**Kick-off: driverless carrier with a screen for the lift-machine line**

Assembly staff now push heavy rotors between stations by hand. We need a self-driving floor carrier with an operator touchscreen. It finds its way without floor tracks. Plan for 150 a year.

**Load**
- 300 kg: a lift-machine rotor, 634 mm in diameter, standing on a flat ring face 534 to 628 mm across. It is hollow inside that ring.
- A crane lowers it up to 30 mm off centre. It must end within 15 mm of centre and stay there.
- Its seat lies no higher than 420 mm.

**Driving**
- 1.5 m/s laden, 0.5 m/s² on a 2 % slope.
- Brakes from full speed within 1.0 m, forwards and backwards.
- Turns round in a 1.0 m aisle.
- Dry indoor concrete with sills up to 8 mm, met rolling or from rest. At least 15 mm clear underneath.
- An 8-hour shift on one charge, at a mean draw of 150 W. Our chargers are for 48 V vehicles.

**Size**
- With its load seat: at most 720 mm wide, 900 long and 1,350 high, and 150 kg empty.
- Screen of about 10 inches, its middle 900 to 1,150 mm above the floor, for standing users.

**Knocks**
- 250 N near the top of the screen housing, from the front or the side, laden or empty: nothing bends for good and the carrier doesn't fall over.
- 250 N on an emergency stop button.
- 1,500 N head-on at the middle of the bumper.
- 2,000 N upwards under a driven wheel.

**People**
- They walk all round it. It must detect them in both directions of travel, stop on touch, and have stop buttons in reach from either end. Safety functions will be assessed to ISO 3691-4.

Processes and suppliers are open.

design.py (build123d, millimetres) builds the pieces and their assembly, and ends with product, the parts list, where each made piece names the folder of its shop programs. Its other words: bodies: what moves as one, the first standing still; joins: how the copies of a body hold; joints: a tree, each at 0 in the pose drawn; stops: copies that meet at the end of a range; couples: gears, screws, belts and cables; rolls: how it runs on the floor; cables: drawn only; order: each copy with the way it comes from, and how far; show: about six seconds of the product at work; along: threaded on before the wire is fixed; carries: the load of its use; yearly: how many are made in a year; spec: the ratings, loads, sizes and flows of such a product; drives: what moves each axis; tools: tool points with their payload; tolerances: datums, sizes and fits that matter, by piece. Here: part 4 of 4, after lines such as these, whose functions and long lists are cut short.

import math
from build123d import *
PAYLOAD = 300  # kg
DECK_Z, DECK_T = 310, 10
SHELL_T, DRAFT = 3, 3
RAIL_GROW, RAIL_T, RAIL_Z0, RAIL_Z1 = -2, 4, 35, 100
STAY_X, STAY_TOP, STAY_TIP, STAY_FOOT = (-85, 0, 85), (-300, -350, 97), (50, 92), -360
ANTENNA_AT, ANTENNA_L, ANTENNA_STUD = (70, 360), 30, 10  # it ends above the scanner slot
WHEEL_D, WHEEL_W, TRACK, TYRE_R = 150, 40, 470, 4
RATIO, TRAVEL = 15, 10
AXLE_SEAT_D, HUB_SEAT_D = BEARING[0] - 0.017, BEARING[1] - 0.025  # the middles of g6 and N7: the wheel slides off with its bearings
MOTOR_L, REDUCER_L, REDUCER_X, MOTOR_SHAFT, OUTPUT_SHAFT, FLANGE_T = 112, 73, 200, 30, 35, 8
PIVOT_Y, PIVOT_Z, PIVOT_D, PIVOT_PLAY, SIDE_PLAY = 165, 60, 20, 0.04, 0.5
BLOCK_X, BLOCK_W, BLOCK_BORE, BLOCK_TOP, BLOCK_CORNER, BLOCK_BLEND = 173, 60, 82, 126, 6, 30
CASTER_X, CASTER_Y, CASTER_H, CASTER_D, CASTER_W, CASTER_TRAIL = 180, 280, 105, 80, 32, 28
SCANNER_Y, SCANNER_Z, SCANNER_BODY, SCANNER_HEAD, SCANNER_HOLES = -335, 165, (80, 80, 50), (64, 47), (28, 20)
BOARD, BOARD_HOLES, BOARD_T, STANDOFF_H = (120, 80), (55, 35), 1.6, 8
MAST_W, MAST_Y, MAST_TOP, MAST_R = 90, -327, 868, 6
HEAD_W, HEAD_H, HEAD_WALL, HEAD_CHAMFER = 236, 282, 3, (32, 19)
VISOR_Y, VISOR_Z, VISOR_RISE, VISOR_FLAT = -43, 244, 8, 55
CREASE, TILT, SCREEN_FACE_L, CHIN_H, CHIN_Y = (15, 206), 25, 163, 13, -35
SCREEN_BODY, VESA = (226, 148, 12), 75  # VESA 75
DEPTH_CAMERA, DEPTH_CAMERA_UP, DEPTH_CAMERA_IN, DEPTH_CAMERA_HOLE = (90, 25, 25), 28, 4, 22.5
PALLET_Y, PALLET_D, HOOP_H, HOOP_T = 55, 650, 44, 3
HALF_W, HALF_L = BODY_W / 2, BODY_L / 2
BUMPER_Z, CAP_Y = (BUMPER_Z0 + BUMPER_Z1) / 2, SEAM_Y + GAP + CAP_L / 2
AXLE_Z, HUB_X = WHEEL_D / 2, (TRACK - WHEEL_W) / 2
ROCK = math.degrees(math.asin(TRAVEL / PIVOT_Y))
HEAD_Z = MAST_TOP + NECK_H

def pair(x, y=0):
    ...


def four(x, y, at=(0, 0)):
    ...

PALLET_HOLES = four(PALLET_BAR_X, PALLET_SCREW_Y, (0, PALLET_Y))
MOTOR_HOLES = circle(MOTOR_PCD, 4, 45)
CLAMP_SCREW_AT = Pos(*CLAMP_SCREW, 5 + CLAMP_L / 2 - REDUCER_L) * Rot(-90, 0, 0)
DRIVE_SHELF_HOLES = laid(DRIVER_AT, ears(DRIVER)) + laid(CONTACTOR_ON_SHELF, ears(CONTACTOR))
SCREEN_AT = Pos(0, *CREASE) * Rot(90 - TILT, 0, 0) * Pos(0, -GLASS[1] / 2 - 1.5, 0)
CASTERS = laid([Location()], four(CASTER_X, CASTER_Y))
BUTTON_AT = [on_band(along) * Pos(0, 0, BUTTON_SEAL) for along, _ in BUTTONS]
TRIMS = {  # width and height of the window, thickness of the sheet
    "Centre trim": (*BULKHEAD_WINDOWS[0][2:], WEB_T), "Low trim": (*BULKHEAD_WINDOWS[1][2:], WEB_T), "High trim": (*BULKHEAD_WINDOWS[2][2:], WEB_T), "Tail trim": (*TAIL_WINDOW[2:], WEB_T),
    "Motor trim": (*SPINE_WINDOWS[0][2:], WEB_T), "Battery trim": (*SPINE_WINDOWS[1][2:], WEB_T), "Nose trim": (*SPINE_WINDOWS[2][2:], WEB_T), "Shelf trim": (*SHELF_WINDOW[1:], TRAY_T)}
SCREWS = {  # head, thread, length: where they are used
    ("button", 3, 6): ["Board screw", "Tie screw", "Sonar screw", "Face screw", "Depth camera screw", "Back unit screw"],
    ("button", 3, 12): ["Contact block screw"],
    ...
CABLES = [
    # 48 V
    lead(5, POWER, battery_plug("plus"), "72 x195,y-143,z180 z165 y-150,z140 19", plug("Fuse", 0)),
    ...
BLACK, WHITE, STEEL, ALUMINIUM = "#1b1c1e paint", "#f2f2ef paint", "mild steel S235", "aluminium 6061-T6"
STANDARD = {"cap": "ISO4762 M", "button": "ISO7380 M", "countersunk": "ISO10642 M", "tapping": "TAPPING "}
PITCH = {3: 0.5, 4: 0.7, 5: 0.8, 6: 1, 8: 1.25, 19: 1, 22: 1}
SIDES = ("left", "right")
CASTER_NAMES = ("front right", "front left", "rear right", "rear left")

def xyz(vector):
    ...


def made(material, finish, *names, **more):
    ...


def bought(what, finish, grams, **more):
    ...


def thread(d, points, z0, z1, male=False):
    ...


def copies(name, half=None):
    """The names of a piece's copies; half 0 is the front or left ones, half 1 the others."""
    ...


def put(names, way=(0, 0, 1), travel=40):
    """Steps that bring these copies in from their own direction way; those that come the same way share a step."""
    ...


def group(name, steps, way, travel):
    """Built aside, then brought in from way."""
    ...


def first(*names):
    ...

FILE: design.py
MOTOR_NAME = "brushless servo motor 48 V 400 W 1.27 N m 3000 rpm, 3.8 N m peak, 60 mm frame, with 1.5 N m brake and safety-rated 2500 line encoder"
REDUCER_NAME = "planetary reducer 15:1, two stages, 60 mm frame, 44 N m, 70 N m peak"
BEARING_NAME = "ball bearing 6908-2RS C3 40x62x12"
COUPLING_NAME = "bonded rubber bush 15 x 8 on a collared steel sleeve for M6"
EDGE_NAME = "self-adhesive safety edge 45 x 20 with switch strip, bent to order"
CASTER_NAME = "swivel plate caster 80 x 32, polyurethane, 150 kg"
SCREEN_NAME = "touch monitor 10.1 inch 12 V 6 W, VESA 75"
MAST_STOP_NAME = "emergency stop button with 40 mm head in a case 64 x 64 x 46 with two ears, two NC contacts"
LOAD_NAME = "rotor of a lift machine with its traction sheave"
CASE, DARK = "#2a2c30 plastic", "#101114 plastic"
MIDDLE = [(0, 0)]

PIECES = {
    **made(STEEL, BLACK, "Floor plate", "Bulkhead", "Rear bulkhead", "Caster plate", "Tail plate", "Spine", "Pivot cheek", "Wheel wall", "Wheel guard", "Ledge", "Cover strip",
           "Nose plate", "Deck bar", "Mast seat", "Rail stay", "Front rail", "Rear rail", "Mast foot", "Mast", "Stop plate"),
    **made(STEEL, "zinc steel", "Battery tray", "Drive shelf", "Computer shelf", "Button plate", "Head plate", "Pin plate", "Buffer washer"),
    **made(STEEL, BLACK, "Scanner bracket", "Sensor bracket"),
    **made(STEEL, "#77756c paint", "Pallet bar", "Pallet hoop", "Pallet ring", "Pallet guide"),
    **made("steel DC01", WHITE, "Side cover"),
    **made(ALUMINIUM, WHITE, "Deck", threads=thread(8, PALLET_HOLES, DECK_T, 0)),
    **made(ALUMINIUM, "aluminium", "Rocker block", "Caster arm", "Wheel hub"),
    **made(ALUMINIUM, BLACK, "Neck"),
    **made("aluminium 5052-H32", "aluminium", "Camera bracket"),
    **made("hardened shaft steel", "steel", "Pivot pin"),
    **made("steel C45", "blackened steel", "Stub axle", "Drive flange"),
    **made("copper", "nickel", "Charge contact"),
    **made("rubber NR", "black rubber", "Tyre"),
    **made("rubber NBR", "black rubber", "Stop pad", "Buffer ring", "Pallet pad"),
    **made("ABS", "#17181a plastic", "Front cover", "Rear cover", "Band", "Band lug"),
    **made("PETG", BLACK, "Head shell", "Visor"),
    **made("ABS", BLACK, "Top cap", "Bumper cap"),
    **made("aluminium 5052-H32", BLACK, "Head back"),
    **made("acetal (POM)", "black plastic", "Contact block"),
    **made("acrylic", "#3f8cff plastic", "Diffuser"),
    **made("acrylic", "#0c0d10 plastic", "Camera window"),
    **made("FR4", "green", "Control board", "Light board"),
    **{name: {"bought": f"{STANDARD[kind]}{d}x{length}", "finish": "blackened steel"} for (kind, d, length), uses in SCREWS.items() for name in uses},
    "Contact washer": {"bought": "ISO7089 M6"},
    "Contact nut": {"bought": "ISO4032 M6", "finish": "brass", "material": "brass C360"},
    "Contact terminal": bought("crimp ring terminal M6 for 2.5 mm2, bent 90 degrees, tinned copper", "tin", 2, material="copper"),
    "Contact spring washer": bought("conical spring washer DIN 6796 for M6", "zinc steel", 2, material="spring steel"),  # drawn pressed flat
    "Light nut": {"bought": "ISO4032 M3"},
    "Light stud": {"bought": "STUD M3x12"},
    "Mast dowel": {"bought": "ISO2338 6x16"},
    "Antenna nut": {"bought": "ISO4032 M6"},
    "Shelf nut": {"bought": "CLINCH M4"},
    "Battery nut": {"bought": "CLINCH M5"},
    "Scanner foot nut": {"bought": "CLINCH M5"},
    **{name: {"bought": f"flexible edge trim for sheet of {t}, cut for a window {width} x {height}", "finish": "black rubber", "material": "rubber EPDM", "flexible": True} for name, (width, height, t) in TRIMS.items()},
    "Mast grommet": bought("slit rubber grommet for a hole of 32, for three leads of 5", "black rubber", 7, material="rubber EPDM"),
    "Power lead tie": bought("screw-on tie mount 22 x 10 for M3, with cable tie", "black plastic", 1, material="PA66"),
    "Thin lead tie": bought("screw-on tie mount 22 x 10 for M3, with short cable tie", "black plastic", 1, material="PA66"),
    "Deck seal": bought("self-adhesive closed-cell NBR foam strip 10 x 6, 380 long", "black rubber", 4, material="foam"),
    "Buffer sleeve": bought("steel spacer sleeve 10 x 6.4 x 60", "zinc steel", 22),
    "Thrust washer": bought("shim washer DIN 988 20x28x1", "steel", 2),
    "Shim pack": bought("shim washers DIN 988 20x28, a pack of about 2, chosen to leave 0.3 to 0.6 of side play", "steel", 5),
    "Standoff": bought("hexagon standoff M3 x 8, male and female", "brass", 2, threads=thread(3, MIDDLE, 0, -5, True) + thread(3, MIDDLE, STANDOFF_H, STANDOFF_H - 6)),
    "Key": bought("parallel key DIN 6885 A 5x5x25", "steel", 5),
    "Circlip": bought("retaining clip DIN 471 40x1.75", "blackened steel", 6, material="spring steel", flexible=True),
    "Hub circlip": bought("retaining clip DIN 472 62x2", "blackened steel", 11, material="spring steel", flexible=True),
    "Pivot bush": bought("flanged plain bearing ISO 3547 20 x 23 x 21.5, steel-backed PTFE", "bronze", 19),
    "Coupling bush": bought(COUPLING_NAME, "black rubber", 1, material="rubber NR"),
    "Coupling sleeve": bought(COUPLING_NAME, "zinc steel", 4),
    "Motor": bought(MOTOR_NAME, "black paint", 1450),
    "Motor rotor": bought(MOTOR_NAME, "steel", 350),
    "Reducer": bought(REDUCER_NAME, "aluminium", 800, threads=thread(5, MOTOR_HOLES, 0, -12) + thread(5, MOTOR_HOLES, -REDUCER_L, 12 - REDUCER_L)),
    "Reducer input": bought(REDUCER_NAME, "steel", 150, threads=[{"male": False, "d": 4, "pitch": PITCH[4], "from": xyz((CLAMP_SCREW_AT * Pos(0, 0, -4.5)).position), "to": xyz((CLAMP_SCREW_AT * Pos(0, 0, -15)).position)}]),
    "Reducer output": bought(REDUCER_NAME, "steel", 200),
    "Bearing inner ring": bought(BEARING_NAME, "steel", 44),
    "Bearing outer ring": bought(BEARING_NAME, "steel", 68),
    "Caster top": bought(CASTER_NAME, "zinc steel", 450),
    "Caster fork": bought(CASTER_NAME, "zinc steel", 500),
    "Caster wheel": bought(CASTER_NAME, "#c96a1b plastic", 450),
    "Battery": bought("LiFePO4 battery pack 48 V 30 Ah with BMS protection, thermistors, CAN, enable input and charge port fused at 20 A", "#24467a paint", 15000),
    "Converter 24 V": bought("DC-DC converter 48 V to 24 V 120 W with input fuse", "aluminium", 380),
    "Converter 12 V": bought("DC-DC converter 48 V to 12 V 120 W with input fuse", "aluminium", 380),
    "Inertial unit": bought("inertial measurement unit, USB 5 V", "#b3261e paint", 50),
    "Charge diodes": bought("ideal diode module 36 to 60 V 20 A, two inlets, each with a signal contact", "aluminium", 220),
    "Brake resistor": bought("brake resistor 3.3 ohm 50 W in an aluminium case", "aluminium", 60),
    "Precharge resistor": bought("resistor 47 ohm 25 W in an aluminium case", "aluminium", 15),
    "Contactor": bought("DC contactor 60 V 80 A with mirror contact, coil 24 V with suppressor", CASE, 200),
    "DIN rail": bought("DIN rail EN 60715 TH 35-7.5, 68 long", "zinc steel", 24),
    "End clamp": bought("screwless end clamp 6 wide, clips on DIN rail", "#8d9094 plastic", 5, material="PA6 V0"),
    "Breaker": bought("two-pole DC circuit breaker 32 A, clips on DIN rail", "#d8d8d4 plastic", 240, material="PA6 V0"),
    "Fuse": bought("fuse holder with 32 A DC fuse, clips on DIN rail", "#d8d8d4 plastic", 90, material="PA6 V0"),
    "Safety controller": bought("safety controller 24 V with two-axis speed monitor, edge and scanner inputs, delayed outputs and Ethernet, clips on DIN rail", "#e6c200 plastic", 380, material="PA6 V0"),
    "Servo driver": bought("servo driver 48 V 15 A, 45 A peak, CANopen, with 24 V logic supply, safe torque off and brake chopper", CASE, 350),
    "Computer": bought("fanless industrial computer 12 V 35 W with two CAN ports", "#50545a paint", 1100),
    "Router": bought("wireless router 12 V 5 W with three Ethernet ports", CASE, 200),
    "Laser scanner": bought("safety laser scanner 24 V 6 W, 270 degrees", DARK, 600, threads=thread(5, four(*SCANNER_HOLES), 0, 10)),
    "Sonar": bought("ultrasonic ranging module 5 V, CAN", "#9a9c9e paint", 20),
    "Antenna": bought("stub antenna 2.4 and 5 GHz with M6 stud", DARK, 15, threads=thread(6, MIDDLE, 0, ANTENNA_STUD, True)),
    "Stop button": bought("emergency stop button 22 mm, 40 mm head, two NC contacts", "#d8322a plastic", 45, threads=thread(22, MIDDLE, 0, -44, True)),
    "Stop button nut": bought("panel nut M22x1", CASE, 3, threads=thread(22, MIDDLE, 0, 5)),
    "Mast stop box": bought(MAST_STOP_NAME, "#e6c200 plastic", 130),
    "Mast stop head": bought(MAST_STOP_NAME, "#d8322a plastic", 30),
    "Mast stop grommet": bought("rubber grommet for a hole of 8, for one lead of 4", "black rubber", 1, material="rubber EPDM"),
    "Brake release button": bought("push button 19 mm 24 V, one NO and one NC contact, black", CASE, 20, threads=thread(19, MIDDLE, 0, -34, True)),
    "Power button": bought("push button 19 mm 24 V, stainless", "stainless steel", 20, threads=thread(19, MIDDLE, 0, -34, True)),
    "Key switch": bought("two-pole key switch 19 mm 60 V", "stainless steel", 30, threads=thread(19, MIDDLE, 0, -34, True)),
    "Charging socket": bought("charging socket 19 mm, 60 V 20 A", "nickel", 25, threads=thread(19, MIDDLE, 0, -34, True)),
    "Button nut": bought("panel nut M19x1", "nickel", 3, threads=thread(19, MIDDLE, 0, 3)),
    "Front safety edge": bought(EDGE_NAME, "#1d1d1f rubber", 430, material="rubber EPDM"),
    "Rear safety edge": bought(EDGE_NAME, "#1d1d1f rubber", 430, material="rubber EPDM"),
    "Floor lamp": bought("blue LED marker lamp 24 V 1 W", "#2038ff plastic", 15),
    "Screen": bought(SCREEN_NAME, "#34363c plastic", 420, threads=thread(4, four(VESA / 2, VESA / 2), -SCREEN_BODY[2], 7 - SCREEN_BODY[2])),
    "Screen panel": bought(SCREEN_NAME, "#fbfdff plastic", 130),
    "Slot camera": bought("stereo camera module, USB 5 V", "#050506 plastic", 25),
    "Depth camera": bought("depth camera 90 x 25 x 25, USB 5 V", "#3c3f45 paint", 72, threads=thread(3, pair(DEPTH_CAMERA_HOLE), 0, 6)),
    "Ceiling camera": bought("wide-angle camera module, USB 5 V", DARK, 30),
    "Speaker": bought("loudspeaker 50 mm 4 ohm 3 W", CASE, 45),
    "Head hub": bought("USB 3 hub with audio amplifier and CAN port, 12 V", CASE, 110),
    "Load gear": {"bought": LOAD_NAME, "finish": "blackened steel", "material": "cast iron", "prop": True},
    "Load rotor": {"bought": LOAD_NAME, "finish": "#e3cb1c paint", "material": "cast iron", "prop": True},
    "Load sheave": {"bought": LOAD_NAME, "finish": "steel", "material": "cast iron", "prop": True},
}

BODIES, JOINTS, STOPS, COUPLES, DRIVES, WHEELS = {"frame": ["Floor plate-1"]}, [], [], [], [], []
JOINS = [["Mast-1", "Mast foot-1", "weld"], ["Stop plate-1", "Mast-1", "weld"], ["Mast stop grommet-1", "Mast-1", "press"], ["Mast seat-1", "Nose plate-1", "weld"], ["Pallet ring-1", "Pallet hoop-1", "weld"],  # MAG stitch welds
         ["Pallet pad-1", "Pallet ring-1", "glue"], ["Visor-1", "Head shell-1", "glue"], ["Camera window-1", "Visor-1", "glue"], ["Load gear-1", "Pallet pad-1", "rests"],
         ["Breaker-1", "DIN rail-1", "snap"], ["Fuse-1", "DIN rail-1", "snap"], ["Safety controller-1", "DIN rail-2", "snap"],
         *[[dowel, "Mast seat-1", "press"] for dowel in copies("Mast dowel")], ["Mast grommet-1", "Head plate-1", "press"],
         *[[nut, "Battery tray-1", "press"] for nut in copies("Battery nut")],
         *[[nut, "Drive shelf-1" if k < len(DRIVE_SHELF_HOLES) else "Computer shelf-1", "press"] for k, nut in enumerate(copies("Shelf nut"))],
         *[[guide, c, "weld"] for guide in copies("Pallet guide") for c in ("Pallet ring-1", "Pallet hoop-1")]]
for k, side in enumerate(SIDES):
    n, out, end = k + 1, 1 - 2 * k, ("Front", "Rear")[k]
    wall, plate = (("Bulkhead-1", "Caster plate-1"), ("Rear bulkhead-1", "Tail plate-1"))[k]
    on = lambda *names: [copy for name in names for copy in copies(name, k)]
    caster = len(CASTERS) - k
    BODIES[f"{side} rocker"] = on("Rocker block", "Pivot bush", "Caster arm", "Arm screw", "Motor", "Motor screw", "Reducer", "Stub axle", "Reducer screw", "Stub screw", "Bearing inner ring", "Circlip")
    BODIES[f"{side} rocker"] += [f"Caster top-{caster}", *copies("Caster bolt")[4 * caster - 4:4 * caster]]
    BODIES[f"{side} wheel"] = on("Wheel hub", "Tyre", "Bearing outer ring", "Hub circlip", "Drive flange", "Coupling bush", "Coupling sleeve", "Flange screw", "Reducer output", "Key")
    BODIES[f"{side} rotor"] = on("Motor rotor", "Reducer input", "Clamp screw")
    axle = [out * TRACK / 2, 0, AXLE_Z]
    JOINTS += [{"name": f"{side} suspension", "type": "hinge", "on": "frame", "moves": f"{side} rocker", "at": [out * BLOCK_X, PIVOT_Y, PIVOT_Z], "axis": [1, 0, 0], "range": [-ROCK, ROCK]},  # it follows the floor
               {"name": f"{side} wheel", "type": "hinge", "on": f"{side} rocker", "moves": f"{side} wheel", "at": axle, "axis": [1, 0, 0]},
               {"name": f"{side} rotor", "type": "hinge", "on": f"{side} rocker", "moves": f"{side} rotor", "at": [out * (REDUCER_X - REDUCER_L), 0, AXLE_Z], "axis": [1, 0, 0]}]
    STOPS += [{"joint": f"{side} suspension", "at": at, "between": [f"Rocker block-{n}", pad]} for at, pad in zip((ROCK, -ROCK), on("Stop pad", "Buffer ring"))]
    COUPLES += [{"follows": f"{side} rotor", "drive": f"{side} wheel", "ratio": RATIO, "between": on("Reducer input", "Reducer output"), "unit": True}]
    # 1.27 N m at 15 A x 15 x 0.9 = 17 N m, and 51 at 45 A; 191 rpm of a 150 wheel are 1.5 m/s
    DRIVES += [{"joint": f"{side} wheel", "by": on("Motor", "Motor rotor"), "rated": 17, "peak": 50, "speed": 1146, "brake": True}]
    WHEELS += [[f"{side} wheel", f"Tyre-{n}"]]
    welds = [(wall, c) for c in ["Floor plate-1", f"{end} rail-1", plate, *copies("Spine"), *on("Ledge", "Cover strip", "Nose plate")]]
    welds += [(spine, c) for spine in copies("Spine") for c in [plate, *on("Nose plate")]]
    welds += [(cheek, c) for cheek in on("Pivot cheek", "Wheel wall") for c in ("Floor plate-1", "Rear bulkhead-1")]
    welds += [(f"Spine-{n}", "Floor plate-1"), on("Wheel guard", "Wheel wall"), on("Deck bar", "Nose plate"), (f"Pallet bar-{n}", "Pallet hoop-1")]
    welds += [(stay, c) for stay in on("Rail stay") for c in (plate, f"{end} rail-1")]
    JOINS += [[a, b, "weld"] for a, b in welds]
    JOINS += [[bush, f"Rocker block-{n}", "press"] for bush in on("Pivot bush")] + [[ring, f"Wheel hub-{n}", "press"] for ring in on("Bearing outer ring")]
    JOINS += [[bush, f"Drive flange-{n}", "press"] for bush in on("Coupling bush")] + [[stud, f"Side cover-{n}", "press"] for stud in on("Light stud")]
    JOINS += [[nut, f"Scanner bracket-{n}", "press"] for nut in on("Scanner foot nut")]
    JOINS += [[pad, "Floor plate-1", "glue"] for pad in on("Stop pad")] + [[lug, f"Band-{n}", "glue"] for lug in on("Band lug")]
    JOINS += [[*on("Buffer ring", "Buffer washer"), "glue"], [*on("Deck seal", "Side cover"), "glue"]] + [[clamp, f"DIN rail-{n}", "snap"] for clamp in on("End clamp")]
    JOINS += [[*on("Tyre", "Wheel hub"), "overmould"], [*on("Key", "Reducer output"), "press"], [*on("Reducer input", "Motor rotor"), "clamp"], [f"{end} safety edge-1", f"{end} rail-1", "glue"]]
for k, (name, (x, y)) in enumerate(zip(CASTER_NAMES, four(CASTER_X, CASTER_Y))):
    BODIES[f"{name} fork"], BODIES[f"{name} caster"] = [f"Caster fork-{k + 1}"], [f"Caster wheel-{k + 1}"]
    JOINTS += [{"name": f"{name} swivel", "type": "hinge", "on": "frame" if y < 0 else f"{SIDES[x < 0]} rocker", "moves": f"{name} fork", "at": [x, y, CASTER_H - 14], "axis": [0, 0, 1]},
               {"name": f"{name} caster", "type": "hinge", "on": f"{name} fork", "moves": f"{name} caster", "at": [x, y + CASTER_TRAIL, CASTER_D / 2], "axis": [1, 0, 0]}]
    WHEELS += [[f"{name} caster", f"Caster wheel-{k + 1}"]]

ABOVE, BELOW, INSIDE, AHEAD = (0, 0, 1), (0, 0, -1), (0, 0, -1), (0, -1, 0)


def frame_steps():
    return [*first("Floor plate-1"), *put(["Bulkhead-1", "Rear bulkhead-1"], (0, 1, 0)), *put(["Caster plate-1", "Tail plate-1"], AHEAD), *put("Pivot cheek", (0, 1, 0), 280), *put("Wheel wall", (0, 1, 0), 280),
            *put("Wheel guard", (0, 0, -1), 280), *put("Spine", (0, 1, 0), 280), *put("Ledge", (0, 1, 0), 20), *put("Cover strip", (0, 1, 0), 20),
            *put("Nose plate", AHEAD, 200), *put("Deck bar"), *put("Mast seat"), *put("Rail stay", (0, -1, 0)), *put(["Front rail-1", "Rear rail-1"], AHEAD, 60), *put("Mast dowel"),
            *[step for name in [*TRIMS][:-1] for step in put(name, travel=8)]]


def drive_steps(k):
    side, out = SIDES[k], (1 - 2 * k, 0, 0)
    on = lambda *names: [copy for name in names for copy in copies(name, k)]
    together = lambda names, way, travel: [{"put": names, "from": list(way), "travel": travel}]
    bearings = [together(list(rings), (-out[0], 0, 0), 40)[0] for rings in zip(on("Bearing inner ring"), on("Bearing outer ring"))][::-1]
    bushes = [together(list(parts), out, 15)[0] for parts in zip(on("Coupling bush"), on("Coupling sleeve"))]
    return [*put(on("Stop pad")), {"group": f"{side} block", "steps": first(*on("Rocker block")) + put(on("Pivot bush"))}, {"put": [f"@{side} block"], "path": [[0, -32, 0], [0, 0, 270]]},
            *put(on("Thrust washer", "Shim pack"), (-1, 0, 0), 45),
            *group(f"{side} pin", first(*on("Pivot pin")) + put(on("Pin plate")) + put(on("Pin screw")), out, 150), *put(on("Pin plate screw")),
            *group(f"{side} buffer", first(*on("Buffer washer")) + put(on("Buffer ring"), BELOW) + put(on("Buffer sleeve"), BELOW), ABOVE, 60), *put(on("Buffer bolt"), travel=80),
            *put(on("Caster arm"), (0, 1, 0), 330), *put(on("Arm screw")),
            *group(f"{side} gear motor", [*first(*on("Reducer", "Reducer input", "Reducer output")), *together(on("Motor", "Motor rotor"), (-out[0], 0, 0), 40), *put(on("Motor screw")), *put(on("Clamp screw")),
                                          *put(on("Key"), travel=10), *put(on("Stub axle")), *put(on("Reducer screw"))], out, 280), *put(on("Stub screw")),
            *group(f"{side} hub", [*first(*on("Wheel hub")), {"put": on("Tyre"), "in_place": "poured"}, *bearings, *put(on("Hub circlip"))], out, 70),
            *put(on("Circlip")), *group(f"{side} coupling", first(*on("Drive flange")) + bushes, out, 60), *put(on("Flange screw"))]


def caster_steps():
    return [*[{"put": [f"Caster {part}-{k + 1}" for part in ("top", "fork", "wheel")], "from": list(BELOW), "travel": 110} for k in range(4)], *put("Caster bolt", travel=25)]


def electric_steps():
    units = lambda *names: [step for name in names for step in put(name, travel=280)]
    tray = first("Battery tray-1") + put("Battery nut") + put("Power lead tie", BELOW) + put("Thin lead tie", BELOW) + put("Tie screw")
    nuts = copies("Shelf nut")[:len(DRIVE_SHELF_HOLES)], copies("Shelf nut")[len(DRIVE_SHELF_HOLES):]
    shelves = [first(shelf) + put(nuts[k]) + put(copies("Shelf trim", k), travel=8) for k, shelf in enumerate(("Drive shelf-1", "Computer shelf-1"))]
    from_side = lambda names, out, lift: [{"put": [name], "path": [[0, 0, lift], [130 * out, 0, 0]]} for name in names]
    return [*units("Converter 24 V", "Converter 12 V", "Inertial unit", "Precharge resistor"), *from_side(["Brake resistor-1", "DIN rail-1"], 1, 5), *from_side(["DIN rail-2"], -1, 5),
            *put("Charge diodes", (0, 1, 0), 190), *put("Floor unit screw", travel=20),
            *from_side(["Breaker-1", "Fuse-1", *copies("End clamp", 0)], 1, 10), *from_side(["Safety controller-1", *copies("End clamp", 1)], -1, 10),
            *group("battery tray", tray, ABOVE, 180), *group("drive shelf", shelves[0], ABOVE, 280), *group("computer shelf", shelves[1], ABOVE, 280), *put("Tray screw"), *put("Battery", travel=180), *put("Battery screw"),
            *units("Servo driver", "Contactor", "Computer", "Router"), *put("Shelf unit screw"), *put("Standoff"), *units("Control board"), *put("Board screw"), *put("Antenna", BELOW, 15), *put("Antenna nut")]


def cover_steps(k):
    end, side, ahead, out = ("front", "rear")[k], SIDES[k], (0, 2 * k - 1, 0), (1 - 2 * k, 0, 0)
    on = lambda *names: [copy for name in names for copy in copies(name, k)]
    sensors = first(*on("Sensor bracket")) + put(copies("Sonar")[2 * k:2 * k + 2], INSIDE, 15) + put(on("Sonar screw"), travel=10)
    if k:
        contacts = first("Contact block-1") + put("Charge contact") + put("Contact washer") + put(copies("Contact nut", 0))
        contacts += put("Contact terminal") + put("Contact spring washer") + put(copies("Contact nut", 1))
        sensors += group("contacts", contacts, (0, -math.cos(math.radians(DRAFT)), -math.sin(math.radians(DRAFT))), 15) + put("Contact block screw", travel=15)
    buttons = (["Brake release button-1", "Power button-1"], ["Key switch-1", "Charging socket-1"])[k]
    band = first(*on("Band")) + put(on("Band lug"), BELOW) + put(on("Button plate"), INSIDE, 30) + put(on("Stop button") + buttons, travel=50) + put(on("Stop button nut", "Button nut"), travel=45)
    light = first(*on("Side cover")) + put(on("Deck seal")) + put(on("Light stud"), BELOW, 15) + put(on("Diffuser"), INSIDE, 15) + put(on("Light board"), INSIDE, 15) + put(on("Light nut"), travel=10)
    scanner = first(*on("Scanner bracket")) + put(on("Scanner foot nut")) + put(on("Laser scanner")) + put(on("Scanner screw"))
    return [*group(f"{end} scanner", scanner, ahead, 110), *put(on("Scanner foot screw")), *group(f"{end} sensors", sensors, ahead, 50), *put(on("Bracket screw")),
            *put(f"{end.title()} cover", AHEAD, 210), *put(on("Face screw")), *put(on("Cover screw"), travel=14),
            *group(f"{end} band", band, ahead, 210), *put(on("Lug screw")), *group(f"{side} side", light, out, 40), *put(on("Side screw")),
            *put(f"{end.title()} safety edge", AHEAD, 200)]


def head_steps():
    behind = (0, 1, 0)
    return [*first("Head shell-1"), *put("Visor"), *put("Head plate", behind, 80), *put("Neck", BELOW), *put("Neck bolt", travel=90), *put("Mast grommet", travel=10), *put("Camera window", travel=8),
            {"put": ["Screen-1", "Screen panel-1"], "from": xyz((SCREEN_AT * Pos(0, 0, 1)).position - SCREEN_AT.position), "travel": 80}, *put("Screen screw", travel=12),
            *put(copies("Sonar")[4:], INSIDE, 90), *put("Slot camera", INSIDE, 90), *put("Sensor screw", travel=12),
            *group("depth camera", first("Camera bracket-1") + put("Depth camera") + put("Depth camera screw"), behind, 70), *put("Camera bracket screw"),
            *group("top cap", first("Top cap-1") + put("Ceiling camera", BELOW) + put("Ceiling camera screw"), ABOVE, 30), *put("Top cap screw"),
            *group("head back", first("Head back-1") + put("Speaker") + put("Head hub") + put("Back unit screw"), behind, 40), *put("Back screw")]


ORDER = [
    *frame_steps(), *drive_steps(0), *drive_steps(1), *caster_steps(), *electric_steps(),
    *cover_steps(0), *cover_steps(1), *put("Bumper cap"), *put("Cap screw"), *put("Floor lamp"), *put("Lamp screw"), *put("Deck"), *put("Deck screw"),
    *group("mast", first("Mast foot-1") + put("Mast") + put("Stop plate", (-1, 0, 0)), ABOVE, 30), *put("Mast bolt"),
    *put("Mast stop grommet"), *put(["Mast stop box-1", "Mast stop head-1"]), *put("Mast stop screw"), *group("head", head_steps(), ABOVE, 50), *put("Neck screw"),
    *group("pallet", first("Pallet hoop-1") + put("Pallet ring") + put("Pallet guide", (-1, 0, 0), 80) + put("Pallet bar", BELOW) + put("Pallet pad"), ABOVE, 30), *put("Pallet screw"),
    {"put": ["Load gear-1", "Load rotor-1", "Load sheave-1"], "from": list(ABOVE), "travel": 70},
]

LOADS = [  # a shove at the head from the front and from the side, a blow on the stop button, a knock on the bumper, a sill under a drive wheel
    {"on": "Visor-1", "newtons": 250, "way": [0, 1, 0], "at": [0, MAST_Y + VISOR_Y, HEAD_Z + VISOR_Z + VISOR_RISE]},
    {"on": "Visor-1", "newtons": 250, "way": [-1, 0, 0], "at": [HEAD_W / 2, MAST_Y + CREASE[0], HEAD_Z + VISOR_Z]},
    {"on": "Stop button-1", "newtons": 250, "way": [1, 1, 0], "at": xyz((BUTTON_AT[0] * Pos(0, 0, 24)).position)},
    {"on": "Front rail-1", "newtons": 1500, "way": [0, 1, 0], "at": [STAY_X[2] / 2, -HALF_L - RAIL_GROW, BUMPER_Z]},
    {"on": "Tyre-1", "newtons": 2000, "way": [0, 0, 1], "at": [TRACK / 2, 0, 0]},
]

product = {
    "name": "Factory delivery robot with screen mast",
    "yearly": 150,
    "pieces": PIECES,
    "bodies": BODIES,
    "joins": JOINS,
    "joints": JOINTS,
    "stops": STOPS,
    "couples": COUPLES,
    "drives": DRIVES,
    "rolls": {"along": [0, -1, 0], "wheels": WHEELS},
    "tools": [{"on": "Deck-1", "at": [0, PALLET_Y, DECK_Z], "payload_kg": PAYLOAD}],
    "cables": CABLES,
    "order": ORDER,
    "carries": [{"on": ["Deck-1"], "newtons": round(PAYLOAD * 9.81)}],
    "tolerances": {  # the seats are drawn at the middle of their fits, so these bands make g6 and N7
        "Stub axle": {"general": "ISO 2768-mK", "features": [{"at": [AXLE_SEAT_D / 2, 0, TRACK / 2 - REDUCER_X], "size": "js6", "ra": 0.8}]},
        "Wheel hub": {"general": "ISO 2768-mK", "features": [{"at": [HUB_SEAT_D / 2, 0, WHEEL_W / 2], "size": "JS7", "ra": 1.6}]},
    },
    "show": [{"light": True, "seconds": 0.5}, {"move": {"roll": 700}, "seconds": 2.5},
             {"move": {"roll": 600, **{f"{name} swivel": 180 for name in CASTER_NAMES}}, "seconds": 1}, {"move": {"roll": 0}, "seconds": 2}],
    "spec": {"grams": 112000, "volts": 48, "watts": 150, "run_hours": 8, "loads": LOADS},
}
